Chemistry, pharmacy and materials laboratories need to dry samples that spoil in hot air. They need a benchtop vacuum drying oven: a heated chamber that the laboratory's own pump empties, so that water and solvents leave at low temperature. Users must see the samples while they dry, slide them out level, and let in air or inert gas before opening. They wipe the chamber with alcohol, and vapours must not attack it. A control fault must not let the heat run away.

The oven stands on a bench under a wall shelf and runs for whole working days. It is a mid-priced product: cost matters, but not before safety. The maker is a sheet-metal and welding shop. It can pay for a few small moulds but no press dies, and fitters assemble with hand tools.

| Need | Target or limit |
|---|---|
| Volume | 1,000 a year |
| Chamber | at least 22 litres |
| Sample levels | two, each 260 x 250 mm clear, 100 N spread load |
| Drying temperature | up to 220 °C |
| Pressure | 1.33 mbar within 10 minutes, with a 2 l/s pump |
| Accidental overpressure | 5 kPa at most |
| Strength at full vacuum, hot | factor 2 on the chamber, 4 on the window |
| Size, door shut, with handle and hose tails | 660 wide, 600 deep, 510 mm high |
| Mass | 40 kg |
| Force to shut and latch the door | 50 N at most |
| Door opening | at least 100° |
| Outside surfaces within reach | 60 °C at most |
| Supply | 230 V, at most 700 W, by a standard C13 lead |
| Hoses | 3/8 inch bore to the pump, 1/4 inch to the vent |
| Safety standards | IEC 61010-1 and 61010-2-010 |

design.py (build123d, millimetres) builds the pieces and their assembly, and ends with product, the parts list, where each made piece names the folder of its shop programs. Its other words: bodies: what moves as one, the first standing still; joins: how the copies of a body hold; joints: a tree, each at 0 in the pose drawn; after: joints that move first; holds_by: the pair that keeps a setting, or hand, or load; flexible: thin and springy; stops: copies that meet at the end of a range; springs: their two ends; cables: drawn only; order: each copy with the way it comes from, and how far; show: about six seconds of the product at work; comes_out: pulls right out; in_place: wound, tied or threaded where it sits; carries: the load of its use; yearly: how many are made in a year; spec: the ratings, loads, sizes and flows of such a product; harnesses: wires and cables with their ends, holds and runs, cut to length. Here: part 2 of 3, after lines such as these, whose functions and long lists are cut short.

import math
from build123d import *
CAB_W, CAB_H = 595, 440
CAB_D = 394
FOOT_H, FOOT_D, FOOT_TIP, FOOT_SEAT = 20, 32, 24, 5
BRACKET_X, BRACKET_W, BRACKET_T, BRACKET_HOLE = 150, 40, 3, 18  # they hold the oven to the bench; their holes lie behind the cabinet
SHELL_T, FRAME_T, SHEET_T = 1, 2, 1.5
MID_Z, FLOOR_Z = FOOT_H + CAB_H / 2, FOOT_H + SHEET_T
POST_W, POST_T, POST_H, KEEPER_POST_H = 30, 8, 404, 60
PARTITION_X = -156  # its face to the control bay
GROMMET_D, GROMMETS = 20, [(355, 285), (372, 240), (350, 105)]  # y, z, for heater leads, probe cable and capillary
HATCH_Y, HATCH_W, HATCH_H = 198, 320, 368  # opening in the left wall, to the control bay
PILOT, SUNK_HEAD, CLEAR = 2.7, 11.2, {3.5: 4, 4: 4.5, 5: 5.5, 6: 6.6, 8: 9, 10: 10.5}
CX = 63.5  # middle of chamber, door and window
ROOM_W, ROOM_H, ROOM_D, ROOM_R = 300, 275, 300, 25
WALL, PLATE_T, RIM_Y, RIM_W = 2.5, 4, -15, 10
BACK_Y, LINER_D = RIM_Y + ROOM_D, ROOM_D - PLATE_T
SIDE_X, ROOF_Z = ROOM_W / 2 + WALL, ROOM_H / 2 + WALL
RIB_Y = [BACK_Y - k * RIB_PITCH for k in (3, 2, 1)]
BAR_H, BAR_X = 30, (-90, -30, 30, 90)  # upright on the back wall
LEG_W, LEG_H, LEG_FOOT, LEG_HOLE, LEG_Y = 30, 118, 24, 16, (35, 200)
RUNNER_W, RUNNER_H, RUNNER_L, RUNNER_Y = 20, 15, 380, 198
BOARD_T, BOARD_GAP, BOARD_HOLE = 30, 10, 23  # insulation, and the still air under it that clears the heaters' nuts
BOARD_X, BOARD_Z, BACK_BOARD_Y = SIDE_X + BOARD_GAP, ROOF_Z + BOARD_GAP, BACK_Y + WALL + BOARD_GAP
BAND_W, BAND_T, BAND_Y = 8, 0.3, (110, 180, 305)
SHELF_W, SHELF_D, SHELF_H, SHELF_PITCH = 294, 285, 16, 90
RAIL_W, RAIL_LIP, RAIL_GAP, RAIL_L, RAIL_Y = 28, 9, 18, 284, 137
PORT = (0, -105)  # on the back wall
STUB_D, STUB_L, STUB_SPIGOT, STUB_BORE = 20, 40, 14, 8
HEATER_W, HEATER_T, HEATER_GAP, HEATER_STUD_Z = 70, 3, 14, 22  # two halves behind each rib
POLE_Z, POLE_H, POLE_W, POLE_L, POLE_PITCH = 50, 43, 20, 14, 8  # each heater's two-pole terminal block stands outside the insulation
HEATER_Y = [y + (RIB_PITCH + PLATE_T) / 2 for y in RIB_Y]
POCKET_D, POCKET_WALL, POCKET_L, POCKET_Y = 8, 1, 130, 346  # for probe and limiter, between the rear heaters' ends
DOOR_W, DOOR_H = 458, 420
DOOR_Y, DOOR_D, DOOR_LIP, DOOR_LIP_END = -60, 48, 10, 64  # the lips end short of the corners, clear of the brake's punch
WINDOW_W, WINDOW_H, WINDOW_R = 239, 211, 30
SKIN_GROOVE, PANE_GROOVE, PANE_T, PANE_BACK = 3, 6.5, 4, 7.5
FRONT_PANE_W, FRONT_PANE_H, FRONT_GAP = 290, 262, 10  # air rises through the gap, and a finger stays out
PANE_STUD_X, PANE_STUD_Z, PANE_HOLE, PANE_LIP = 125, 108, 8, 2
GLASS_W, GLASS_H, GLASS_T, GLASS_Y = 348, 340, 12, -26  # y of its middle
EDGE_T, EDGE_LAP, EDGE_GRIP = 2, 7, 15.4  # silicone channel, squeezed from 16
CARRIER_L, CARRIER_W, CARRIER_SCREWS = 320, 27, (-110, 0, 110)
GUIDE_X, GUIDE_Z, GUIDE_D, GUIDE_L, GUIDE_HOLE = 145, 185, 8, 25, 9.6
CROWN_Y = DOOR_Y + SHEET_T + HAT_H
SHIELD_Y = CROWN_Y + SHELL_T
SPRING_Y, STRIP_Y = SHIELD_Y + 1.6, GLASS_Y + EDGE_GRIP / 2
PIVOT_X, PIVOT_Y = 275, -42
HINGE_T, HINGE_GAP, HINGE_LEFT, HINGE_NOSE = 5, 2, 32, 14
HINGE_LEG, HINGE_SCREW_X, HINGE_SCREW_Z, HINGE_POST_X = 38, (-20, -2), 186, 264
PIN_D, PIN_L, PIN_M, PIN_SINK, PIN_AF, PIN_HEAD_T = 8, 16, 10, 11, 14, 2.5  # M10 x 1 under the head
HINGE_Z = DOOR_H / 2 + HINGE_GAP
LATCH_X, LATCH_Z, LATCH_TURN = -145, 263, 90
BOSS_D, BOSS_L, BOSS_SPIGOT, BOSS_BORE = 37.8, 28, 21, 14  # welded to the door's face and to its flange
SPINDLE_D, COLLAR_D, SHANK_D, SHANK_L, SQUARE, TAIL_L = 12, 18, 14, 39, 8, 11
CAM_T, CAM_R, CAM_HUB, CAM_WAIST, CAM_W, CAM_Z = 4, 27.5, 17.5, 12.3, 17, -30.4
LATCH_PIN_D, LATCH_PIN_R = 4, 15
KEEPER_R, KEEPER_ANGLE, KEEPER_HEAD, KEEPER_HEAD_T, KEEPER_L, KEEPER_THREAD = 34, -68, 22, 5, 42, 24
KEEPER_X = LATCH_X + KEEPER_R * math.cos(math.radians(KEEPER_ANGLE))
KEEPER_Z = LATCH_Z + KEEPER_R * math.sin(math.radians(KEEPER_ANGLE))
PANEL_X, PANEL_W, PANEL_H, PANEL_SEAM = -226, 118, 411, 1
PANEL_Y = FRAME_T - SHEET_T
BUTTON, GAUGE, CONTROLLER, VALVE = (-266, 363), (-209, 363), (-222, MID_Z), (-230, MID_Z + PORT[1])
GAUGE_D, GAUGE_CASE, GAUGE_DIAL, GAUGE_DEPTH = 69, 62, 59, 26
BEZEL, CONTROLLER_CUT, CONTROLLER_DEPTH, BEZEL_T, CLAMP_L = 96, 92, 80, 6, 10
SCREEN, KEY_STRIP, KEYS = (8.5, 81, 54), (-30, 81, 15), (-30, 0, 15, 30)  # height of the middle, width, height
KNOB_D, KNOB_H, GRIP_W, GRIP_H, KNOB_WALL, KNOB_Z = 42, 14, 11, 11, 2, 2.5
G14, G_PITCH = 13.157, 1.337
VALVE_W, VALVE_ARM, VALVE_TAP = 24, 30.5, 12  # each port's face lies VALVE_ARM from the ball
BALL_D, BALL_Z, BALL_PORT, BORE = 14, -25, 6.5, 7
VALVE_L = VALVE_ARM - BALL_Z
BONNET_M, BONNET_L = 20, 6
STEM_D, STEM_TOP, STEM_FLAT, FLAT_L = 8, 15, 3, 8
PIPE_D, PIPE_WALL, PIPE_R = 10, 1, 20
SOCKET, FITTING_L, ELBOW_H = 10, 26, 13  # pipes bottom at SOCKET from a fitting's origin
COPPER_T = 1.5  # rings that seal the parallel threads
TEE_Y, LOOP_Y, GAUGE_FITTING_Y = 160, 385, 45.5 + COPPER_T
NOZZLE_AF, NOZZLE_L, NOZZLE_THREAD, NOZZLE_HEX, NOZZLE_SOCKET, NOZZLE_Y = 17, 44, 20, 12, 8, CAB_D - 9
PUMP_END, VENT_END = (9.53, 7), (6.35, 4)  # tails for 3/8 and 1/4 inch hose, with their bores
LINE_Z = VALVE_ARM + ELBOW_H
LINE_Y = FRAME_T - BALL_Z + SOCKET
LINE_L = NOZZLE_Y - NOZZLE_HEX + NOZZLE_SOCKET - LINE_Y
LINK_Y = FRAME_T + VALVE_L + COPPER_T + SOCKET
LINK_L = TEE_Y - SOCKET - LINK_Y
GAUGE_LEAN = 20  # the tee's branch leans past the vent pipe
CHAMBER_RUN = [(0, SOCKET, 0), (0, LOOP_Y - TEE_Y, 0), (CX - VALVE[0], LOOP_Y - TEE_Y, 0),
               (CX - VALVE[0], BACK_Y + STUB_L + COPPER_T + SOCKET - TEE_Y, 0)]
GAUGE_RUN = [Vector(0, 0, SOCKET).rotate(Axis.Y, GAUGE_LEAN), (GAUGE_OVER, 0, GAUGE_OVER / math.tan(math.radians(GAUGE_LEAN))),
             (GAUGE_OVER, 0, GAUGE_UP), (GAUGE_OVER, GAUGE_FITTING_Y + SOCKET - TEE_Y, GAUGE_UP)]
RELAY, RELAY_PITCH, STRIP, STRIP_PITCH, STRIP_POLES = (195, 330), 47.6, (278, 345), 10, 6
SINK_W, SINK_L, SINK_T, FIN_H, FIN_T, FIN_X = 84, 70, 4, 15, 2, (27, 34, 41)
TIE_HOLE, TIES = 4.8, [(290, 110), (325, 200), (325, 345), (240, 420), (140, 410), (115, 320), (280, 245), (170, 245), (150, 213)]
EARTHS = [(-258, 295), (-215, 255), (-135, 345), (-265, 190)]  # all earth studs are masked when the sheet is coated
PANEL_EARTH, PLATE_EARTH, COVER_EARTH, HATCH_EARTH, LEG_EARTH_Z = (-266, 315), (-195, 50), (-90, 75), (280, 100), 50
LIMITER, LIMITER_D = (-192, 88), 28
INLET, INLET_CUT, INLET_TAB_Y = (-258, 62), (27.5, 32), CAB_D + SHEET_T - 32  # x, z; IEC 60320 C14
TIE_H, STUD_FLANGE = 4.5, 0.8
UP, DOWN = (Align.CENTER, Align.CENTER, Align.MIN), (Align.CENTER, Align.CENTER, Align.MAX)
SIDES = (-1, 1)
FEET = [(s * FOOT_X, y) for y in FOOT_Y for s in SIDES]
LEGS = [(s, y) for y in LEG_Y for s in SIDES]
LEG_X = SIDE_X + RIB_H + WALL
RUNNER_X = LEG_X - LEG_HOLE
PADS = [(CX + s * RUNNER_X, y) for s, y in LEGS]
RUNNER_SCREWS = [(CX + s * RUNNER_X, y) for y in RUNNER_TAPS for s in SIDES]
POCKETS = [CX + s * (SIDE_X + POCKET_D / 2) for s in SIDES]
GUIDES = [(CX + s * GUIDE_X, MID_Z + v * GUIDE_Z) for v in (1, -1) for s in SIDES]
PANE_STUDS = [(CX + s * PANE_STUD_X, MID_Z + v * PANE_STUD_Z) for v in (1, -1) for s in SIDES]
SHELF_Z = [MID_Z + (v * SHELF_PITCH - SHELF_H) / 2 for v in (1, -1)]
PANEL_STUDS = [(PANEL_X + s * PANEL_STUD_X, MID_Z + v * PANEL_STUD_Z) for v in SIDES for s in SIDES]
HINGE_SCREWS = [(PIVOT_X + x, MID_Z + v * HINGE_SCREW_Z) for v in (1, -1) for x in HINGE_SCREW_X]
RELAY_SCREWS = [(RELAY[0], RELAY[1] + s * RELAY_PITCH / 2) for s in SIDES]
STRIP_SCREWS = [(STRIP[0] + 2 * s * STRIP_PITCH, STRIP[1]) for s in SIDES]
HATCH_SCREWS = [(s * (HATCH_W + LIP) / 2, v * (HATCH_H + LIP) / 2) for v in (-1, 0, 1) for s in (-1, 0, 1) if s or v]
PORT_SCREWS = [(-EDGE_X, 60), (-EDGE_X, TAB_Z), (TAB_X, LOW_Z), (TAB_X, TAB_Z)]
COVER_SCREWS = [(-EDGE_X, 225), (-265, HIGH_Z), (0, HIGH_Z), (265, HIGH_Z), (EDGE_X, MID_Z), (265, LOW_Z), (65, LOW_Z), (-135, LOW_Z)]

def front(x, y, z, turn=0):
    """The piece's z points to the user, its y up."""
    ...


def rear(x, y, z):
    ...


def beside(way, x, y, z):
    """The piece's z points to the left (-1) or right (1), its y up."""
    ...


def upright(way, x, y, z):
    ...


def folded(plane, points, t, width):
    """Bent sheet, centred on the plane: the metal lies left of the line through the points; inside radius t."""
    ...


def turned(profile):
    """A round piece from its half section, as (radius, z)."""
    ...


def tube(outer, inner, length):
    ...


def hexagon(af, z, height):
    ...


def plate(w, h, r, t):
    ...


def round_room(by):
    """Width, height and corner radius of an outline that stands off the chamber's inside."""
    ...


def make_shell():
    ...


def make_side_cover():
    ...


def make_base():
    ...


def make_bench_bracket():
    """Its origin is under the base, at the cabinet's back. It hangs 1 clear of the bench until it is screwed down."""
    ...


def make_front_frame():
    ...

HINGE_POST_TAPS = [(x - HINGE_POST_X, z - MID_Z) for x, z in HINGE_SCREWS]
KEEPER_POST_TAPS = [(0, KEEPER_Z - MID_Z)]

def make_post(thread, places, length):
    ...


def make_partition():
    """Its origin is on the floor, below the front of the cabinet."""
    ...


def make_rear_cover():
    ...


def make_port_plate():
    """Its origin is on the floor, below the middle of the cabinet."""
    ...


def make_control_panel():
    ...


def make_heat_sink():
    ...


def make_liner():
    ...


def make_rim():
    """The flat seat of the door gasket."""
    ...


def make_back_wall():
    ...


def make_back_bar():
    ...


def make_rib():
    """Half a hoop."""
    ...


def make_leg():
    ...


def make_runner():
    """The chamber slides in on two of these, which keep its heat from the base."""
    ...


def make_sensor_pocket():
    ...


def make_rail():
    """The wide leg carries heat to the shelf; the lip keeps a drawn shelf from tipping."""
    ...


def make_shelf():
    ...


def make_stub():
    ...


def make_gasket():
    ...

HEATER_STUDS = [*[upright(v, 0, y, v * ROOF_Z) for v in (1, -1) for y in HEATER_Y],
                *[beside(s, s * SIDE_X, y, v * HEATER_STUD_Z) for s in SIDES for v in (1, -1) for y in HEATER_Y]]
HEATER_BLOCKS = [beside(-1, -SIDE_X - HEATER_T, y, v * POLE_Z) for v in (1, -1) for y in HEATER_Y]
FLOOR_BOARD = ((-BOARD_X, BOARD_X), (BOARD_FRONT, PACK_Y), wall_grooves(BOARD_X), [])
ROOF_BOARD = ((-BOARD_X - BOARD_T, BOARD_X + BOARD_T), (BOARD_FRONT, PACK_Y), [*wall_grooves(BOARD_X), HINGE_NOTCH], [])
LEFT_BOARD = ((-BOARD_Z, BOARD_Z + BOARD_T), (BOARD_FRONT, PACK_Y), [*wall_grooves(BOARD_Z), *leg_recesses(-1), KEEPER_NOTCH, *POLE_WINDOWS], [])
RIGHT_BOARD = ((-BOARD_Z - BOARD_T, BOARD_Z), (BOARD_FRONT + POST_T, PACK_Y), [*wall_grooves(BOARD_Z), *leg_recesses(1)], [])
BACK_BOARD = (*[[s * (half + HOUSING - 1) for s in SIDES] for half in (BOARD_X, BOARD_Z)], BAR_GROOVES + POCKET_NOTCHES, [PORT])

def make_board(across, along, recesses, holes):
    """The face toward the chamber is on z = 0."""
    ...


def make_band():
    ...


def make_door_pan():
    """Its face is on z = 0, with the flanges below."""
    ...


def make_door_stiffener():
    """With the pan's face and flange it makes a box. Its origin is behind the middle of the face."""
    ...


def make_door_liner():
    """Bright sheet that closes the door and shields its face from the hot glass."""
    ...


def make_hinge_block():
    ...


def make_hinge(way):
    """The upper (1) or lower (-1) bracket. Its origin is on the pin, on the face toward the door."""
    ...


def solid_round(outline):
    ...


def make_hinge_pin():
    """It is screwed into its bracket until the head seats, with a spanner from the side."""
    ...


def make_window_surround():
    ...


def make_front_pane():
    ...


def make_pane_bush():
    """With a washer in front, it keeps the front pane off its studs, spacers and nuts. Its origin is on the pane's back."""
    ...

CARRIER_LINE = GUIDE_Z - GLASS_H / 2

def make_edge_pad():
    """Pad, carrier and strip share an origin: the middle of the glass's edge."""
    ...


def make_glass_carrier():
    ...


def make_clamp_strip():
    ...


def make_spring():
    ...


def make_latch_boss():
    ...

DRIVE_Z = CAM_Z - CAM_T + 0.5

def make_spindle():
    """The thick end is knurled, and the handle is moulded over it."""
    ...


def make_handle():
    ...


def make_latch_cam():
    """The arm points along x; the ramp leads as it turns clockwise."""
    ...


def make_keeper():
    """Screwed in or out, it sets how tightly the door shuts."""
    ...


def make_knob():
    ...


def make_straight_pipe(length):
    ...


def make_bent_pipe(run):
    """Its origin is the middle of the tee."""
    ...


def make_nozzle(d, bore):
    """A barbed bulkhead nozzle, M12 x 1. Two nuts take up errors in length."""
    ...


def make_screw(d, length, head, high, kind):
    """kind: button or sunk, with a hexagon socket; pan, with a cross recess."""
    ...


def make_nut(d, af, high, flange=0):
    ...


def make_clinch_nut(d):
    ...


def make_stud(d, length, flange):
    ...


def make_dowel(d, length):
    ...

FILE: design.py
def make_guide_screw():
    with BuildPart() as screw:
        add(solid_round([(3, -11), (3, 0), (GUIDE_D / 2, 0), (GUIDE_D / 2, GUIDE_L), (6.5, GUIDE_L), (6.5, GUIDE_L + 5.5)]))
        add(hexagon(4, GUIDE_L + 5.5, -3.3), mode=Mode.SUBTRACT)
    return screw.part


def make_bush(d, length, flange):
    return turned([(d / 2, 1 - length), (d / 2 + 1, 1 - length), (d / 2 + 1, 0), (flange / 2, 0), (flange / 2, 1), (d / 2, 1)])


def make_wave_washer():
    """Drawn at its working height of 0.9; free, it stands 1.5."""
    turns = [math.radians(a) for a in range(0, 360, 10)]
    rims = [Edge.make_spline([(r * math.cos(a), r * math.sin(a), 0.3 + 0.3 * math.cos(3 * a)) for a in turns], periodic=True) for r in (6.1, 9)]
    with BuildPart() as washer:
        extrude(Face.make_surface_from_curves(*rims), amount=0.3, dir=(0, 0, 1))
    return washer.part


def make_foot():
    with BuildPart() as foot:
        Cone(FOOT_TIP / 2, FOOT_D / 2, FOOT_H, align=UP)
        fillet(foot.edges().group_by(Axis.Z)[0], 1.5)
        Hole(5.3 / 2)
        Cylinder(5.5, FOOT_H - FOOT_SEAT, align=UP, mode=Mode.SUBTRACT)
        add(make_foot_washer(), mode=Mode.SUBTRACT)
    return foot.part


def make_foot_washer():
    z = FOOT_H - FOOT_SEAT
    return turned([(2.65, z), (6.3, z), (6.3, z + 1), (2.65, z + 1)])


def make_grommet():
    r, t = GROMMET_D / 2, SHELL_T
    return turned([(7, -2), (r + 2, -2), (r + 2, 0), (r, 0), (r, t), (r + 1.5, t), (r, t + 2), (7, t + 2)])


def make_tie_mount():
    with BuildPart() as mount:
        r = TIE_HOLE / 2
        add(solid_round([(r - 1, -SHELL_T - 3), (r + 0.4, -SHELL_T), (r, -SHELL_T), (r, 0), (7, 0), (7, 1.5)]))
        Box(8, 8, TIE_H, align=UP)
        with Locations((0, 0, 1.5)):
            Box(8, 4.5, 1.8, align=UP, mode=Mode.SUBTRACT)
            Box(4.5, 8, 1.8, align=UP, mode=Mode.SUBTRACT)
    return mount.part


# ---------------------------------------------------------------- bought: valve and compression fittings

VALVE_PORTS = [Location((0, 0, BALL_Z), (turn, 0, 0)) * Pos(0, 0, VALVE_ARM) for turn in (90, -90, 180)]  # pump, vent, chamber


def make_valve_body():
    """Its shoulder bears on the back of the panel, at z = 0. Seats, stem packing, detent and stops are inside"""
    with BuildPart() as body:
        Box(VALVE_W, VALVE_W, VALVE_L, align=DOWN)
        Cylinder(BONNET_M / 2, BONNET_L, align=UP)
        with Locations((0, 0, BALL_Z)):
            Box(VALVE_W, 2 * VALVE_ARM, VALVE_W)
        with Locations(*VALVE_PORTS):
            CounterBoreHole(BORE / 2, G14 / 2, VALVE_TAP, VALVE_ARM - 5)  # G1/4, ISO 228
        with Locations((0, 0, BALL_Z)):
            Sphere(BALL_D / 2 + 0.03, mode=Mode.SUBTRACT)
            Cylinder(STEM_D / 2 + 0.03, VALVE_L, align=UP, mode=Mode.SUBTRACT)
    return body.part


def make_valve_ball():
    """With its stem. The bore comes from behind and leaves to the side, between the seats while the grip is upright."""
    with BuildPart() as ball:
        add(solid_round([(STEM_D / 2, BALL_Z), (STEM_D / 2, STEM_TOP - 1), (STEM_D / 2 - 0.5, STEM_TOP)]))
        with Locations((0, 0, BALL_Z)):
            Sphere(BALL_D / 2, rotation=(0, 0, 180))
            with Locations((0, 0, BORE / 2)):
                Cylinder(BORE / 2, BALL_D, align=DOWN, mode=Mode.SUBTRACT)
            with Locations(Plane.YZ):
                Cylinder(BALL_PORT / 2, BALL_D, align=UP, mode=Mode.SUBTRACT)
        with Locations((0, STEM_FLAT + 1, STEM_TOP)):
            Box(STEM_D, 2, FLAT_L, align=DOWN, mode=Mode.SUBTRACT)  # flat for the knob
    return ball.part


def compression_end():
    with BuildPart() as end:
        Cylinder(7.5, FITTING_L, align=UP)
        add(hexagon(17, FITTING_L, -12))
        with Locations((0, 0, SOCKET)):
            Cylinder(PIPE_D / 2, FITTING_L, align=UP, mode=Mode.SUBTRACT)
    return end.part


def make_connector():
    with BuildPart() as fitting:
        add(compression_end())
        add(hexagon(19, 0, 8))
        Cylinder(G14 / 2, 10, align=DOWN)
        Hole(BORE / 2)
    return fitting.part


def make_gauge_connector():
    with BuildPart() as fitting:
        add(compression_end())
        add(hexagon(19, -10, 16))
        Cylinder(G14 / 2, 10, align=DOWN, mode=Mode.SUBTRACT)
        Hole(BORE / 2)
    return fitting.part


def make_elbow():
    """The thread points down, the pipe along y."""
    with BuildPart() as elbow:
        Box(16, 16, ELBOW_H + 8, align=UP)
        Cylinder(G14 / 2, 9, align=DOWN)  # a taper thread, set in anaerobic sealant
        with Locations(Location((0, 0, ELBOW_H), (-90, 0, 0))):
            add(compression_end())
            Cylinder(BORE / 2, FITTING_L, align=UP, mode=Mode.SUBTRACT)
        with Locations((0, 0, ELBOW_H + 4)):
            Cylinder(BORE / 2 + 0.25, 30, align=DOWN, mode=Mode.SUBTRACT)
    return elbow.part


def make_tee():
    with BuildPart() as tee:
        Box(16, 16, 16)
        with Locations(Rot(90, 0, 0), Rot(0, 0, 0), Rot(-90, 0, 0)):
            add(compression_end())
        Cylinder(BORE / 2 + 0.25, 2 * FITTING_L, rotation=(90, 0, 0), mode=Mode.SUBTRACT)
        Cylinder(BORE / 2, FITTING_L, align=UP, mode=Mode.SUBTRACT)
    return tee.part


# ---------------------------------------------------------------- bought: instruments, with the panel's face on z = 0

GAUGE_STUDS = [(0, s * 22, -GAUGE_DEPTH) for s in SIDES]


def make_gauge_case():
    with BuildPart() as case:
        Cylinder(GAUGE_D / 2, 7, align=UP)
        fillet(case.edges().group_by(Axis.Z)[-1], 3.5)
        Cylinder(GAUGE_DIAL / 2, 7, align=UP, mode=Mode.SUBTRACT)
        Cylinder(GAUGE_CASE / 2, GAUGE_DEPTH, align=DOWN)
        Box(14, 14, GAUGE_DEPTH + 8, align=DOWN)
        Cylinder(G14 / 2, GAUGE_DEPTH + 19, align=DOWN)
        with Locations((0, 0, -GAUGE_DEPTH)):
            Cylinder(1.5, 19, align=DOWN, mode=Mode.SUBTRACT)
        with Locations(*GAUGE_STUDS):
            Cylinder(4 / 2, 8, align=DOWN)
        Cylinder(0.8, 3, align=UP)  # the pointer's arbor
        with Locations((-4.5, -15), (4.5, -15)):
            Cylinder(1.6, 1.2, align=UP)  # dial screws
    return case.part


def make_gauge_dial():
    with BuildPart() as dial:
        with BuildSketch():
            Circle(GAUGE_DIAL / 2)
            Circle(1.5, mode=Mode.SUBTRACT)
            with Locations((-4.5, -15), (4.5, -15)):
                Circle(1.6, mode=Mode.SUBTRACT)
            with PolarLocations(25.5, 51, -45, 270, endpoint=True):
                Rectangle(3, 0.4, mode=Mode.SUBTRACT)
            with PolarLocations(24, 6, -45, 270, endpoint=True):
                Rectangle(6, 0.8, mode=Mode.SUBTRACT)
        extrude(amount=0.5)
    return dial.part


def make_gauge_pointer():
    with BuildPart() as pointer:
        with BuildSketch(Plane.XY.offset(2)), Locations(Rot(0, 0, -45)):
            Polygon((-10, -3), (-5, -1), (24, -0.3), (24, 0.3), (-5, 1), (-10, 3), align=None)
            Circle(3)
            Circle(0.85, mode=Mode.SUBTRACT)
        extrude(amount=0.5)
    return pointer.part


def make_gauge_window():
    return solid_round([(GAUGE_DIAL / 2, 4.5), (GAUGE_DIAL / 2, 6)])


def make_gauge_clamp():
    """A stirrup that bears on the back of the panel."""
    r, low = GAUGE_CASE / 2 + 2, -GAUGE_DEPTH
    with BuildPart() as clamp:
        add(folded(Plane.YZ, [(r, -SHEET_T), (r, low), (-r, low), (-r, -SHEET_T)], SHEET_T, 28))
        Hole(10.5)
        with Locations(*GAUGE_STUDS):
            Hole(CLEAR[4] / 2)
    return clamp.part


CONTROLLER_BODY = CONTROLLER_CUT - 0.6


def clamp_pawls():
    with BuildPart() as pawls:
        with BuildSketch(Plane.XZ):
            with Locations((CONTROLLER_BODY / 2, -SHEET_T - CLAMP_L)):
                Polygon((0, 0), (0, 3), (-0.6, 0), align=None)
            mirror(about=Plane.YZ)
        extrude(amount=6, both=True)
    return pawls.part


def make_controller_case():
    with BuildPart() as case:
        Box(BEZEL, BEZEL, BEZEL_T, align=UP)
        chamfer(case.edges().group_by(Axis.Z)[-1], 1)
        with Locations((0, SCREEN[0], BEZEL_T)):
            Box(64, 48, 0.6, align=DOWN, mode=Mode.SUBTRACT)  # display
        Box(CONTROLLER_BODY, CONTROLLER_BODY, CONTROLLER_DEPTH, align=DOWN)
        add(clamp_pawls(), mode=Mode.SUBTRACT)
    return case.part


def make_controller_keypad():
    with BuildPart() as keypad:
        with BuildSketch(Plane.XY.offset(BEZEL_T)):
            Rectangle(BEZEL - 7, BEZEL - 7)
            for y, w, h in (SCREEN, KEY_STRIP):
                with Locations((0, y)):
                    RectangleRounded(w, h, 4, mode=Mode.SUBTRACT)
        extrude(amount=0.4)
        with BuildSketch(Plane.XY.offset(BEZEL_T)), Locations(*[(x, KEY_STRIP[0]) for x in KEYS]):
            RectangleRounded(12.5, 11.5, 2)
        extrude(amount=1)
    return keypad.part


def make_controller_digits():
    with BuildPart() as digits:
        with BuildSketch(Plane.XY.offset(BEZEL_T - 0.6)):
            for x, y, tall, step, count in ((7, 11, 17, 10.5, 3), (8, -6, 13, 8, 4)):  # measured above, wanted below
                wide = step - 2
                with Locations((x, y)), GridLocations(step, (tall - 1.2) / 2, count, 3):
                    Rectangle(wide, 1.2)
                with Locations(*[(x + s * (wide - 1.2) / 2, y) for s in SIDES]), GridLocations(step, 0, count, 1):
                    Rectangle(1.2, tall)
        extrude(amount=0.2)
    return digits.part


TERMINAL_X, TERMINAL_PITCH = 38, 7.6


def make_controller_terminals():
    with BuildPart() as terminals:
        with Locations((0, 0, -CONTROLLER_DEPTH)), GridLocations(2 * TERMINAL_X, TERMINAL_PITCH, 2, 9):
            Box(7, 6, 3, align=DOWN)
    return terminals.part


def make_controller_clamp():
    with BuildPart() as clamp:
        with BuildSketch(Plane.XY.offset(-SHEET_T)):
            Rectangle(BEZEL - 1, BEZEL - 1)
            Rectangle(CONTROLLER_BODY, CONTROLLER_BODY, mode=Mode.SUBTRACT)
        extrude(amount=-CLAMP_L)
        add(clamp_pawls())
    return clamp.part


def make_button_body():
    with BuildPart() as body:
        add(turned([(0, -30), (7, -30), (7, -14), (8, -14), (8, 0), (10.5, 0), (10.5, 5), (9.5, 6.5), (7.6, 6.5), (7.6, 0.5), (0, 0.5)]))
        with Locations((0, 0, -30)), GridLocations(0, 5, 1, 3):
            Box(2.8, 0.5, 7, align=DOWN)  # supply, load, lamp
    return body.part


def make_button_cap():
    with BuildPart() as cap:
        with Locations((0, 0, 3)):
            Cylinder(7.5, 7, align=UP)
        fillet(cap.edges().group_by(Axis.Z)[-1], 1.5)
    return cap.part


# ---------------------------------------------------------------- bought: electrics

def make_heater():
    """Half a band. Its corners stand just clear of the liner's, so that the flats lie on the walls."""
    w, h, r = round_room(WALL)
    with BuildPart() as heater:
        with BuildSketch():
            RectangleRounded(w + 2 * HEATER_T, h + 2 * HEATER_T, r - 1 + HEATER_T)
            RectangleRounded(w, h, r - 1, mode=Mode.SUBTRACT)
            split(bisect_by=Plane.ZX.offset(HEATER_GAP / 2))
        extrude(amount=HEATER_W / 2, both=True)
        with BuildSketch(Plane.YZ):
            SlotCenterToCenter(2 * HEATER_STUD_Z + 2, 6)
        extrude(amount=w, both=True, mode=Mode.SUBTRACT)
        with Locations(Plane.XZ):
            Hole(3)
        with Locations(Location((-SIDE_X - HEATER_T, POLE_Z, 0), (0, -90, 0))):
            add(make_heater_block(), mode=Mode.SUBTRACT)
    return heater.part


def make_heater_block():
    """A two-pole ceramic terminal block, on a flat neck that is let into the sheath and reaches through the insulation."""
    with BuildPart() as block:
        with Locations((0, 0, 1 - HEATER_T)):
            Box(POLE_PITCH + 6, 6, POLE_H, align=UP)
        with Locations((0, 0, POLE_H - 10)):
            add(plate(POLE_W, POLE_L, 5, 16))
        with Locations((0, 0, POLE_H)), GridLocations(POLE_PITCH, 0, 2, 1):
            Cylinder(2, POLE_L, rotation=(90, 0, 0), mode=Mode.SUBTRACT)  # wire entries
            Cylinder(1.75, 6, align=UP, mode=Mode.SUBTRACT)  # for the screwdriver
    return block.part


GLAND_L = 8


def make_sensor(*stem):
    """Probe or bulb, with the gland that holds it in the pocket's mouth."""
    with BuildPart() as sensor:
        add(hexagon(14, -GLAND_L, 2 * GLAND_L))
        Cylinder(POCKET_D / 2, GLAND_L, align=DOWN, mode=Mode.SUBTRACT)
        add(solid_round(stem))
    return sensor.part


LIMITER_TAB, LIMITER_PITCH = 8, 16


def make_limiter():
    with BuildPart() as limiter:
        add(plate(32, 34, 2, -LIMITER_D))
        add(solid_round([(5, 0), (5, 9), (2, 9), (2, 13)]))  # bush and reset button
        with Locations((0, 0, -LIMITER_D)), GridLocations(LIMITER_PITCH, 0, 2, 1):
            Box(0.8, 6.3, LIMITER_TAB, align=DOWN)
    return limiter.part


RELAY_POLE, RELAY_SEAT = 12.7, 14


def make_relay():
    with BuildPart() as relay:
        add(plate(45, 60, 2, 23))
        with GridLocations(0, RELAY_PITCH, 1, 2):
            Hole(CLEAR[4] / 2)
        with Locations((0, 0, 3)), GridLocations(0, 60, 1, 2):
            Box(10, 23, 20, align=UP, mode=Mode.SUBTRACT)
        with Locations((0, 0, RELAY_SEAT)), GridLocations(2 * RELAY_POLE, 60, 2, 2):
            Box(11, 23, 20, align=UP, mode=Mode.SUBTRACT)
    return relay.part


def make_relay_terminals():
    with BuildPart() as terminals:
        with Locations((0, 0, RELAY_SEAT)), GridLocations(2 * RELAY_POLE, RELAY_PITCH + 1, 2, 2):
            Box(9, 10, 2, align=UP)
            Cylinder(3.5, 4.5, align=UP)
    return terminals.part


STRIP_W, STRIP_H, STRIP_AXIS = 19, 7.4, 3.9


def strip_bridges():
    with BuildPart() as bridges:
        with Locations((0, 6.5, STRIP_AXIS + 2.3)), GridLocations(3 * STRIP_PITCH, 0, 2, 1):
            Box(2 * STRIP_PITCH + 2, 2, 1)
    return bridges.part


def make_terminal_strip():
    with BuildPart() as strip:
        Box(STRIP_POLES * STRIP_PITCH - 1, STRIP_W, STRIP_H, align=UP)
        with GridLocations(STRIP_PITCH, 9.6, STRIP_POLES, 2):
            add(tube(6.9, 5.3, 15.5))
        with GridLocations(STRIP_PITCH, 0, STRIP_POLES - 1, 1):
            Hole(1.6)
        with Locations((0, 0, STRIP_AXIS)), GridLocations(STRIP_PITCH, 0, STRIP_POLES, 1):
            Cylinder(2.7, STRIP_W, rotation=(90, 0, 0), mode=Mode.SUBTRACT)
        add(strip_bridges(), mode=Mode.SUBTRACT)
    return strip.part


def make_terminal_tubes():
    with BuildPart() as tubes:
        with Locations((0, 7.5, STRIP_AXIS)), GridLocations(STRIP_PITCH, 0, STRIP_POLES, 1):
            add(tube(5.4, 3.5, 15), rotation=(90, 0, 0))
        add(strip_bridges())
    return tubes.part


INLET_PINS = {"L": (-7, 3), "N": (7, 3), "PE": (0, 7)}


def make_inlet():
    w, h = INLET_CUT
    with BuildPart() as inlet:
        add(plate(31, 36, 2, 3))
        add(plate(w - 0.4, h - 0.4, 2.3, -24))
        with BuildSketch(Plane.XY.offset(3)):
            Polygon((-12.3, -3.3), (12.3, -3.3), (12.3, 8.3), (7.3, 13.3), (-7.3, 13.3), (-12.3, 8.3), align=None)
        extrude(amount=-16.5, mode=Mode.SUBTRACT)
        with Locations(*INLET_PINS.values()):
            Box(2, 4, 14, align=DOWN)
            Box(0.8, 4, 32, align=DOWN)
        with BuildSketch(Plane.XZ):  # snap clips
            Polygon((w / 2 - 0.5, -SHEET_T - 0.1), (w / 2 - 0.5, -SHEET_T - 7), (w / 2 + 0.6, -SHEET_T - 0.1), align=None)
            mirror(about=Plane.YZ)
        extrude(amount=4, both=True)
        with BuildSketch(Plane.XY.offset(3)), Locations((0, -10.2)):  # fuse drawer
            Rectangle(24, 8)
            Rectangle(23, 7, mode=Mode.SUBTRACT)
        extrude(amount=-1.5, mode=Mode.SUBTRACT)
    return inlet.part


# ---------------------------------------------------------------- places

def on_panel(place):
    return front(place[0], PANEL_Y, place[1])


if __name__ == "__main__":
    rib, bar, leg, runner, rail, shelf = make_rib(), make_back_bar(), make_leg(), make_runner(), make_rail(), make_shelf()
    pocket, band, heater, heater_block = make_sensor_pocket(), make_band(), make_heater(), make_heater_block()
    hat, block, pin, spring = make_door_stiffener(), make_hinge_block(), make_hinge_pin(), make_spring()
    edge_pad, carrier, strip = make_edge_pad(), make_glass_carrier(), make_clamp_strip()
    elbow, connector, copper_ring, port_pipe = make_elbow(), make_connector(), tube(18, 14, COPPER_T), make_straight_pipe(LINE_L)
    foot, foot_washer, grommet, tie_mount = make_foot(), make_foot_washer(), make_grommet(), make_tie_mount()
    bracket, pane_stud = make_bench_bracket(), make_stud(4, 20, 5.5)
    pane_spacer, pane_bush, pane_washer = tube(10, 6.4, FRONT_GAP - PANE_LIP), make_pane_bush(), tube(PANE_HOLE + 5, 4.4, PANE_LIP)
    earth_stud, stud, flange_nut = make_stud(4, 10, 9), make_stud(4, 10, 5.5), make_nut(4, 7, 4.5, 10)
    clinch_nut, guide_screw, spring_seat = make_clinch_nut(6), make_guide_screw(), tube(18, 6.4, 1.6)
    hinge_bush, latch_bush = make_bush(PIN_D, 7.5, 15), make_bush(SPINDLE_D, 7, 20)
    foot_screw, leg_screw = make_screw(5, 16, 9.5, 2.75, "button"), make_screw(5, 25, 9.5, 2.75, "button")
    strip_screw, hinge_screw = make_screw(4, 10, 7.6, 2.2, "button"), make_screw(5, 16, SUNK_HEAD, 3.1, "sunk")
    relay_screw, terminal_screw = make_screw(4, 12, 7.6, 2.2, "button"), make_screw(3, 12, 5.7, 1.65, "button")
    cover_screw, nozzle_nut = make_screw(3.5, 9.5, 6.6, 2.9, "pan"), make_nut(12, 18, 6)
    foot_nut, leg_nut, relay_nut, terminal_nut = make_nut(5, 8, 6.2), make_nut(5, 10, 4), make_clinch_nut(4), make_clinch_nut(3)

    chamber, stub = Pos(CX, 0, MID_Z), rear(CX + PORT[0], BACK_Y, MID_Z + PORT[1])
    hatch, relay, terminals = beside(-1, -CAB_W / 2, HATCH_Y, MID_Z), beside(-1, PARTITION_X, *RELAY), beside(-1, PARTITION_X, *STRIP)
    earths = [*[Pos(x, y, FLOOR_Z) for x, y in EARTHS], rear(PANEL_EARTH[0], FRAME_T, PANEL_EARTH[1]), beside(-1, CX - LEG_X, LEG_Y[1], LEG_EARTH_Z),
              *[front(x, CAB_D, z) for x, z in (PLATE_EARTH, COVER_EARTH)], beside(1, -CAB_W / 2, *HATCH_EARTH)]
    edges = [front(CX, GLASS_Y, MID_Z, turn) * Pos(0, GLASS_H / 2) for turn in (0, 180)]
    latch = front(LATCH_X, DOOR_Y, LATCH_Z, KEEPER_ANGLE)
    valve = front(VALVE[0], FRAME_T, VALVE[1])
    ports = [Location((VALVE[0], FRAME_T - BALL_Z, VALVE[1]), (0, turn, 0)) * Pos(0, 0, VALVE_ARM) for turn in (180, 0)]  # pump, vent
    tee = Pos(VALVE[0], TEE_Y, VALVE[1])

    assembly = Compound(children=[
        Pos(0, 0, FOOT_H) * make_base(),  # Base-1
        *[Pos(s * BRACKET_X, CAB_D, FOOT_H) * bracket for s in SIDES],  # Bench bracket
        Pos(0, 0, FOOT_H) * make_shell(),  # Shell-1
        front(0, FRAME_T, MID_Z) * make_front_frame(),  # Front frame-1
        front(HINGE_POST_X, FRAME_T, MID_Z) * make_post(5, HINGE_POST_TAPS, POST_H),  # Hinge post-1
        front(KEEPER_X, FRAME_T, MID_Z) * make_post(8, KEEPER_POST_TAPS, KEEPER_POST_H),  # Keeper post-1
        Pos(PARTITION_X, 0, 0) * make_partition(),  # Partition-1
        front(0, CAB_D + SHELL_T, MID_Z) * make_rear_cover(),  # Rear cover-1
        front(0, CAB_D + SHEET_T, 0) * make_port_plate(),  # Port plate-1
        *[rear(x, CAB_D + SHEET_T, z) * cover_screw for x, z in PORT_SCREWS],  # Cover screw
        *[rear(x, CAB_D + SHELL_T, z) * cover_screw for x, z in COVER_SCREWS],  # Cover screw
        hatch * make_side_cover(),  # Side cover-1
        *[hatch * Pos(x, y, SHELL_T) * cover_screw for x, y in HATCH_SCREWS],  # Cover screw
        *[Pos(x, y) * foot for x, y in FEET],  # Foot
        *[Pos(x, y) * foot_washer for x, y in FEET],  # Foot washer
        *[upright(-1, x, y, FOOT_H - FOOT_SEAT) * foot_screw for x, y in FEET],  # Foot screw
        *[Pos(x, y, FLOOR_Z) * foot_nut for x, y in FEET],  # Foot nut
        *[beside(1, PARTITION_X, y, z) * grommet for y, z in GROMMETS],  # Grommet
        *[beside(-1, PARTITION_X, y, z) * tie_mount for y, z in TIES],  # Tie mount

        front(CX, BACK_Y, MID_Z) * make_liner(),  # Liner-1
        front(CX, RIM_Y + PLATE_T, MID_Z) * make_rim(),  # Rim-1
        front(CX, BACK_Y + WALL, MID_Z) * make_back_wall(),  # Back wall-1
        *[rear(CX + x, BACK_Y + WALL, MID_Z) * bar for x in BAR_X],  # Back bar
        *[front(CX, y + PLATE_T, MID_Z, turn) * rib for turn in (0, 180) for y in RIB_Y],  # Rib
        *[Location((CX + s * LEG_X, y, FLOOR_Z + RUNNER_H), 90 + 90 * s) * leg for s, y in LEGS],  # Leg
        *[Pos(CX + s * RUNNER_X, RUNNER_Y, FLOOR_Z) * runner for s in SIDES],  # Runner
        *[upright(-1, x, y, FOOT_H) * leg_screw for x, y in RUNNER_SCREWS[:2]],  # Stop screw
        *[upright(-1, x, y, FOOT_H) * foot_screw for x, y in RUNNER_SCREWS[2:]],  # Runner screw
        *[upright(-1, x, y, FOOT_H) * leg_screw for x, y in PADS],  # Leg screw
        *[Pos(x, y, FLOOR_Z + RUNNER_H + WALL) * leg_nut for x, y in PADS],  # Leg nut
        *[Location((CX + s * ROOM_W / 2, RAIL_Y, z), 90 + 90 * s) * rail for z in SHELF_Z for s in SIDES],  # Rail
        *[Pos(CX, BACK_Y - SHELF_D / 2, z) * shelf for z in SHELF_Z],  # Shelf
        stub * make_stub(),  # Stub-1
        front(CX, RIM_Y, MID_Z) * make_gasket(),  # Door gasket-1
        *[Location((CX, y, MID_Z), (turn, 0, 0)) * heater for turn in (90, -90) for y in HEATER_Y],  # Heater
        *[chamber * place * heater_block for place in HEATER_BLOCKS],  # Heater block
        *[chamber * place * stud for place in HEATER_STUDS],  # Heater stud
        *[chamber * place * Pos(0, 0, HEATER_T) * flange_nut for place in HEATER_STUDS],  # Heater nut
        chamber * Pos(0, 0, -BOARD_Z) * make_board(*FLOOR_BOARD),  # Floor insulation-1
        chamber * Location((0, 0, BOARD_Z), (0, 180, 0)) * make_board(*ROOF_BOARD),  # Roof insulation-1
        chamber * Location((-BOARD_X, 0, 0), (0, 90, 0)) * make_board(*LEFT_BOARD),  # Left insulation-1
        chamber * Location((BOARD_X, 0, 0), (0, -90, 0)) * make_board(*RIGHT_BOARD),  # Right insulation-1
        front(CX, BACK_BOARD_Y, MID_Z) * make_board(*BACK_BOARD),  # Back insulation-1
        *[rear(CX, y - BAND_W / 2, MID_Z) * band for y in BAND_Y],  # Band
        stub * Pos(0, 0, STUB_L) * copper_ring,  # Stub sealing ring-1
        *[front(x, POCKET_Y, MID_Z) * pocket for x in POCKETS],  # Sensor pocket
        rear(POCKETS[0], POCKET_Y, MID_Z) * make_sensor((2.5, -120), (2.5, 0)),  # Probe-1
        rear(POCKETS[1], POCKET_Y, MID_Z) * make_sensor((2.5, -128), (2.5, -63), (0.75, -60), (0.75, 0)),  # Cut-out sensor-1

        front(CX, DOOR_Y, MID_Z) * make_door_pan(),  # Door pan-1
        *[front(CX, DOOR_Y + SHEET_T, MID_Z, turn) * hat for turn in (0, 180)],  # Door stiffener
        front(CX, SHIELD_Y, MID_Z) * make_door_liner(),  # Door liner-1
        *[Pos(PIVOT_X, PIVOT_Y, MID_Z + v * (DOOR_H / 2 - SHEET_T - HINGE_T / 2)) * block for v in (1, -1)],  # Hinge block
        *[upright(v, PIVOT_X, PIVOT_Y, MID_Z + v * DOOR_H / 2) * hinge_bush for v in (1, -1)],  # Hinge bush
        Pos(PIVOT_X, PIVOT_Y, MID_Z + HINGE_Z) * make_hinge(1),  # Upper hinge-1
        Pos(PIVOT_X, PIVOT_Y, MID_Z - HINGE_Z) * make_hinge(-1),  # Lower hinge-1
        *[front(x, -HINGE_T, z) * hinge_screw for x, z in HINGE_SCREWS],  # Hinge screw
        *[upright(v, PIVOT_X, PIVOT_Y, MID_Z + v * (HINGE_Z + HINGE_T)) * pin for v in (1, -1)],  # Hinge pin
        Pos(PIVOT_X, PIVOT_Y, MID_Z - HINGE_Z) * tube(14, 8.1, 1),  # Thrust washer-1
        front(CX, DOOR_Y, MID_Z) * make_window_surround(),  # Window surround-1
        front(CX, DOOR_Y + PANE_BACK, MID_Z) * plate(WINDOW_W + 2 * PANE_GROOVE, WINDOW_H + 2 * PANE_GROOVE, WINDOW_R + PANE_GROOVE, PANE_T),  # Outer pane-1
        *[front(x, DOOR_Y, z) * pane_stud for x, z in PANE_STUDS],  # Pane stud
        *[front(x, DOOR_Y, z) * pane_spacer for x, z in PANE_STUDS],  # Pane spacer
        front(CX, DOOR_Y - FRONT_GAP, MID_Z) * make_front_pane(),  # Front pane-1
        *[front(x, DOOR_Y - FRONT_GAP, z) * pane_bush for x, z in PANE_STUDS],  # Pane bush
        *[front(x, DOOR_Y - FRONT_GAP - PANE_T, z) * pane_washer for x, z in PANE_STUDS],  # Pane washer
        *[front(x, DOOR_Y - FRONT_GAP - PANE_T - PANE_LIP, z) * flange_nut for x, z in PANE_STUDS],  # Pane nut
        front(CX, GLASS_Y + GLASS_T / 2, MID_Z) * plate(GLASS_W, GLASS_H, 4, GLASS_T),  # Sealing pane-1
        *[place * edge_pad for place in edges],  # Edge pad
        *[place * carrier for place in edges],  # Glass carrier
        *[place * strip for place in edges],  # Clamp strip
        *[place * upright(-1, x, CARRIER_LINE, -EDGE_GRIP / 2 - FRAME_T) * strip_screw for place in edges for x in CARRIER_SCREWS],  # Strip screw
        *[place * Pos(x, CARRIER_LINE, FRAME_T - EDGE_GRIP / 2) * flange_nut for place in edges for x in CARRIER_SCREWS],  # Strip nut
        *[front(x, CROWN_Y - SHEET_T, z) * clinch_nut for x, z in GUIDES],  # Clinch nut
        *[rear(x, SHIELD_Y, z) * spring_seat for x, z in GUIDES],  # Seat washer
        *[rear(x, SPRING_Y, z) * spring for x, z in GUIDES],  # Spring
        *[rear(x, SPRING_Y, z) * guide_screw for x, z in GUIDES],  # Guide screw

        latch * make_latch_boss(),  # Latch boss-1
        *[latch * place * latch_bush for place in (Pos(), upright(-1, 0, 0, -BOSS_L))],  # Latch bush
        latch * Pos(-LATCH_PIN_R, 0, DRIVE_Z) * make_dowel(LATCH_PIN_D, 16),  # Latch stop pin-1
        latch * make_spindle(),  # Spindle-1
        front(LATCH_X, DOOR_Y, LATCH_Z) * make_handle(),  # Handle-1
        latch * upright(-1, 0, 0, -BOSS_L - 1) * tube(18, 12.1, 0.5),  # Latch shim-1
        latch * Pos(0, 0, CAM_Z) * make_wave_washer(),  # Wave washer-1
        latch * Pos(0, 0, CAM_Z) * make_latch_cam(),  # Latch cam-1
        latch * upright(-1, 0, 0, CAM_Z - CAM_T) * tube(12, 6.4, 1.6),  # Cam washer-1
        latch * upright(-1, 0, 0, CAM_Z - CAM_T - 1.6) * make_nut(6, 10, 7),  # Cam nut-1
        front(KEEPER_X, DOOR_Y - CAM_Z, KEEPER_Z) * make_keeper(),  # Keeper-1
        front(KEEPER_X, 0, KEEPER_Z) * make_nut(8, 13, 4),  # Keeper nut-1

        front(PANEL_X, PANEL_Y, MID_Z) * make_control_panel(),  # Control panel-1
        *[rear(x, FRAME_T, z) * stud for x, z in PANEL_STUDS],  # Panel stud
        *[rear(x, FRAME_T + (SHELL_T if z > MID_Z else SHEET_T), z) * flange_nut for x, z in PANEL_STUDS],  # Panel nut
        on_panel(BUTTON) * make_button_body(),  # Power switch-1
        on_panel(BUTTON) * make_button_cap(),  # Power button-1
        rear(BUTTON[0], FRAME_T, BUTTON[1]) * make_nut(16, 19, 3),  # Power switch nut-1
        on_panel(GAUGE) * make_gauge_case(),  # Gauge case-1
        on_panel(GAUGE) * make_gauge_dial(),  # Gauge dial-1
        on_panel(GAUGE) * make_gauge_pointer(),  # Gauge pointer-1
        on_panel(GAUGE) * make_gauge_window(),  # Gauge window-1
        on_panel(GAUGE) * make_gauge_clamp(),  # Gauge clamp-1
        *[on_panel(GAUGE) * upright(-1, x, y, z - SHEET_T) * flange_nut for x, y, z in GAUGE_STUDS],  # Gauge nut
        on_panel(CONTROLLER) * make_controller_case(),  # Controller case-1
        on_panel(CONTROLLER) * make_controller_keypad(),  # Controller keypad-1
        on_panel(CONTROLLER) * make_controller_digits(),  # Controller digits-1
        on_panel(CONTROLLER) * make_controller_terminals(),  # Controller terminals-1
        on_panel(CONTROLLER) * make_controller_clamp(),  # Controller clamp-1

        valve * make_valve_body(),  # Valve body-1
        valve * make_valve_ball(),  # Valve ball-1
        valve * Pos(0, 0, SHEET_T) * make_nut(BONNET_M, 24, 3),  # Valve nut-1
        *[place * elbow for place in ports],  # Elbow
        valve * Pos(0, 0, KNOB_Z) * make_knob(),  # Knob-1
        rear(VALVE[0], FRAME_T + VALVE_L, VALVE[1]) * copper_ring,  # Valve sealing ring-1
        front(GAUGE[0], GAUGE_FITTING_Y, GAUGE[1]) * tube(9.5, 5.2, COPPER_T),  # Gauge sealing ring-1
        rear(VALVE[0], FRAME_T + VALVE_L + COPPER_T, VALVE[1]) * connector,  # Valve connector-1
        stub * Pos(0, 0, STUB_L + COPPER_T) * connector,  # Chamber connector-1
        rear(GAUGE[0], GAUGE_FITTING_Y, GAUGE[1]) * make_gauge_connector(),  # Gauge connector-1
        tee * Rot(0, GAUGE_LEAN, 0) * make_tee(),  # Tee-1
        rear(VALVE[0], LINK_Y, VALVE[1]) * make_straight_pipe(LINK_L),  # Link pipe-1
        tee * make_bent_pipe(CHAMBER_RUN),  # Chamber pipe-1
        tee * make_bent_pipe(GAUGE_RUN),  # Gauge pipe-1
        *[rear(VALVE[0], LINE_Y, VALVE[1] + v * LINE_Z) * port_pipe for v in SIDES],  # Port pipe
        rear(VALVE[0], NOZZLE_Y, VALVE[1] - LINE_Z) * make_nozzle(*PUMP_END),  # Pump nozzle-1
        rear(VALVE[0], NOZZLE_Y, VALVE[1] + LINE_Z) * make_nozzle(*VENT_END),  # Vent nozzle-1
        *[rear(VALVE[0], y, VALVE[1] + v * LINE_Z) * nozzle_nut for y in (CAB_D - 6, CAB_D + SHEET_T) for v in SIDES],  # Nozzle nut

        relay * Rot(90, 0, 0) * make_heat_sink(),  # Heat sink-1
        relay * Pos(0, 0, SINK_T) * make_relay(),  # Relay-1
        relay * Pos(0, 0, SINK_T) * make_relay_terminals(),  # Relay terminals-1
        *[beside(-1, PARTITION_X - SINK_T - 3, y, z) * relay_screw for y, z in RELAY_SCREWS],  # Relay screw

        *[beside(1, PARTITION_X + SHELL_T, y, z) * relay_nut for y, z in RELAY_SCREWS],  # Relay nut
        terminals * make_terminal_strip(),  # Terminal strip-1
        terminals * make_terminal_tubes(),  # Terminal tubes-1
        *[beside(-1, PARTITION_X - STRIP_H, y, z) * terminal_screw for y, z in STRIP_SCREWS],  # Strip fixing screw
        *[beside(1, PARTITION_X + SHELL_T, y, z) * terminal_nut for y, z in STRIP_SCREWS],  # Strip fixing nut
        rear(LIMITER[0], CAB_D, LIMITER[1]) * make_limiter(),  # Cut-out-1
        rear(LIMITER[0], CAB_D + SHEET_T, LIMITER[1]) * make_nut(10, 14, 3),  # Cut-out nut-1
        rear(INLET[0], CAB_D + SHEET_T, INLET[1]) * make_inlet(),  # Mains inlet-1
        *[place * earth_stud for place in earths],  # Earth stud
        *[place * Pos(0, 0, 2) * flange_nut for place in earths],  # Earth nut
    ])


# ---------------------------------------------------------------- product

def copies(name, last, first=1):
    return [f"{name}-{k}" for k in range(first, last + 1)]


def made(material, finish, *names):
    return {name: {"folder": name.lower().replace(" ", "_"), "material": material, "finish": finish} for name in names}


def bought(name, material, finish, grams, *threads):
    return {"bought": name, "material": material, "finish": finish, "grams": grams, "threads": list(threads)}


def thread(male, d, pitch, start, end, y=0):
    return {"male": male, "d": d, "pitch": pitch, "from": [0, y, start], "to": [0, y, end]}


def port_thread(place):
    return {"male": False, "d": G14, "pitch": G_PITCH, "from": list(place.position), "to": list((place * Pos(0, 0, -VALVE_TAP)).position)}


def joined(how, host, *guests):
    return [[host, guest, how] for guest in guests]


def put(way, travel, *names):
    return {"put": list(names), "from": way, "travel": travel}


def group(name, first, *steps):
    return {"group": name, "steps": [{"put": [first]}, *steps]}


ABOVE, BELOW, FRONT, BEHIND, LEFT, RIGHT = [0, 0, 1], [0, 0, -1], [0, -1, 0], [0, 1, 0], [-1, 0, 0], [1, 0, 0]
WALLS = [(ABOVE, 3, 1), (BELOW, 6, 4), (LEFT, 12, 7), (RIGHT, 18, 13)]  # with the last and first of their heater studs
WHITE, STEEL, S355, STAINLESS = "#ebebed paint", "steel DC01", "structural steel S355", "stainless steel 304"
GAUGE_UNIT = "panel vacuum gauge 63, -0.1 to 0 MPa, back entry G1/4, with rear clamp"
CONTROLLER_UNIT = "panel PID temperature controller 96 x 96 with timer, 230 V 5 W, Pt100 input, 12 V output for SSR, latching alarm contact 5 A"
SWITCH_UNIT = "lit latching push button switch 16 mm, green, 230 V lamp, 5 A 250 V"
RELAY_UNIT = "solid state relay 10 A 250 V AC, control 3 to 32 V DC"
STRIP_UNIT = "screw terminal strip, 6 poles bridged in threes, 4 mm2, 450 V"
HEATER_UNIT = "mica heater, half of a rectangular band 305 x 280 x 70, 230 V 100 W, steel sheath to 450 C, raised ceramic terminal block"
CUTOUT_UNIT = "capillary limit thermostat, thermal cut-out 290 C, opens when hot, manual reset, 16 A, sensor 5 x 65 with gland"
VALVE_UNIT = ("three-way panel ball valve G1/4, DN 7, for vacuum, PTFE seats, common port at the back, centre off with detent, "
              "stops at 90 degrees each way, knurled stem 8 with flat")
FOOT_UNIT = "rubber foot 32 x 20, screw hole M5, 25 kg"
WELD_STUD = bought("weld stud M4 x 10, ISO 13918 PT, stainless A2", STAINLESS, "stainless steel", 1, thread(True, 4, 0.7, 1, 10))
FLANGE_NUT = bought("serrated flange nut M4, stainless A2", STAINLESS, "stainless steel", 1.5, thread(False, 4, 0.7, 0, 4.5))
GAUGE_PARTS = ["Gauge case-1", "Gauge dial-1", "Gauge pointer-1", "Gauge window-1"]
CONTROLLER_PARTS = ["Controller case-1", "Controller keypad-1", "Controller digits-1", "Controller terminals-1"]
LEAN = [math.sin(math.radians(GAUGE_LEAN)), 0, math.cos(math.radians(GAUGE_LEAN))]
PORT_MOUTH = [CX + PORT[0], BACK_Y + 2, MID_Z + PORT[1]]
PUMP_MOUTH, VENT_MOUTH = ([VALVE[0], NOZZLE_Y + NOZZLE_L - 2, VALVE[1] + v * LINE_Z] for v in SIDES)


def end(on, by, at, out, **more):
    return {"on": on, "by": by, "at": list(at), "out": out, **more}


def tie(k, along, bundle, **more):
    return {"tie": f"Tie mount-{k}", "at": [PARTITION_X - TIE_H - bundle / 2, *TIES[k - 1]], "along": along, **more}


def band_tie(k, bundle):
    """A tie of glass cord, passed under the insulation's band."""
    return {"tie": f"Band-{k}", "at": [CX - BOARD_X - BOARD_T - BAND_T - bundle / 2, BAND_Y[k - 1], MID_Z], "along": BEHIND}


def floor_earth(k, out):
    return end(f"Earth stud-{k}", "ring M4", (*EARTHS[k - 1], FLOOR_Z + STUD_FLANGE), out)


def controller_end(side, row):
    at = (CONTROLLER[0] + side * TERMINAL_X, PANEL_Y + CONTROLLER_DEPTH + 3, CONTROLLER[1] + row * TERMINAL_PITCH)
    return end("Controller terminals-1", "ferrule", at, BEHIND, row=ABOVE, pitch=TERMINAL_PITCH)


def relay_end(side):
    x, y, z = PARTITION_X - SINK_T - RELAY_SEAT - 2, RELAY[0], RELAY[1] + side * (RELAY_PITCH + 1) / 2
    return end("Relay terminals-1", "fork", (x, y, z), [0, 0, side], row=LEFT, pins={str(k): [x, y + s * RELAY_POLE, z] for k, s in enumerate(SIDES, 1)})


def strip_end(side, **more):
    at = (PARTITION_X - STRIP_AXIS, STRIP[0], STRIP[1] + side * STRIP_W / 2)
    return end("Terminal tubes-1", "ferrule", at, [0, 0, side], row=BEHIND, pitch=STRIP_PITCH, **more)


def heater_end(k):
    """The wires leave toward the loom, which runs between the upper and the lower heaters."""
    x, y, z = HEATER_BLOCKS[k - 1].position
    way = -1 if z > 0 else 1
    return end(f"Heater block-{k}", "ferrule", (CX + x - POLE_H, y, MID_Z + z + way * POLE_L / 2), [0, 0, way], row=BEHIND, pitch=POLE_PITCH)


LIVE, NEUTRAL, EARTH, HOT = "0.75 mm2 brown", "0.75 mm2 blue", "0.75 mm2 green-yellow", "0.5 mm2 mica white"
# The bay is wired through the side opening. The controller's alarm contact opens 10 K over the set point, and stays open.
HARNESSES = [
    {"name": "Mains", "after": "Mains inlet-1",
     "ends": {"inlet": end("Mains inlet-1", "spade 4.8", (INLET[0], INLET_TAB_Y, INLET[1] + 4), FRONT,
                           pins={pin: [INLET[0] - x, INLET_TAB_Y, INLET[1] + z] for pin, (x, z) in INLET_PINS.items()}),
              "switch": end("Power switch-1", "spade 2.8", (BUTTON[0], PANEL_Y + 37, BUTTON[1]), BEHIND, row=ABOVE, pitch=5),
              "limit": end("Cut-out-1", "spade 6.3", (LIMITER[0], CAB_D - LIMITER_D - LIMITER_TAB, LIMITER[1]), FRONT, row=RIGHT, pitch=LIMITER_PITCH),
              "supply": controller_end(-1, 2.5), "alarm": controller_end(-1, -2.5), "relay": relay_end(1), "strip": strip_end(1),
              "earth": floor_earth(1, BEHIND), "bond": floor_earth(2, RIGHT),
              "panel": end("Earth stud-5", "ring M4", (PANEL_EARTH[0], FRAME_T + STUD_FLANGE, PANEL_EARTH[1]), ABOVE, row=BEHIND),
              "plate": end("Earth stud-7", "ring M4", (PLATE_EARTH[0], CAB_D - STUD_FLANGE, PLATE_EARTH[1]), LEFT, row=FRONT)},
     "holds": {"low": tie(1, ABOVE, 7), "middle": tie(2, ABOVE, 7), "high": tie(3, ABOVE, 7),
               "top": tie(4, FRONT, 7), "front": tie(5, FRONT, 7), "drop": tie(6, BELOW, 7)},
     "runs": [["earth", 80, "inlet", 145, "low"], ["limit", 80, "low"], ["bond", 120, "low"], ["plate", 165, "low"],
              {"via": ["low", 105, "middle", 150, "high", 130, "top", 105, "front"], "cover": "ties"},
              ["top", 85, "strip"], ["top", 90, "relay"], ["front", 165, "switch"], ["front", 220, "panel"],
              ["front", 110, "drop", 145, "supply"], ["drop", 170, "alarm"]],
     "wires": [["L", "inlet.L", "switch.1", LIVE, 2.7], ["L1", "switch.2", "supply.1", LIVE, 2.7], ["L1", "supply.1", "limit.1", LIVE, 2.6],
               ["L2", "limit.2", "alarm.1", LIVE, 2.6], ["L3", "alarm.2", "relay.1", LIVE, 2.6], ["L4", "relay.2", "strip.1", LIVE, 2.6],
               ["N", "inlet.N", "strip.6", NEUTRAL, 2.7], ["N", "strip.4", "supply.2", NEUTRAL, 0.1], ["N", "strip.5", "switch.3", NEUTRAL, 0.1],
               ["PE", "inlet.PE", "earth.1", EARTH], ["PE", "bond.1", "panel.1", EARTH], ["PE", "bond.1", "plate.1", EARTH]]},
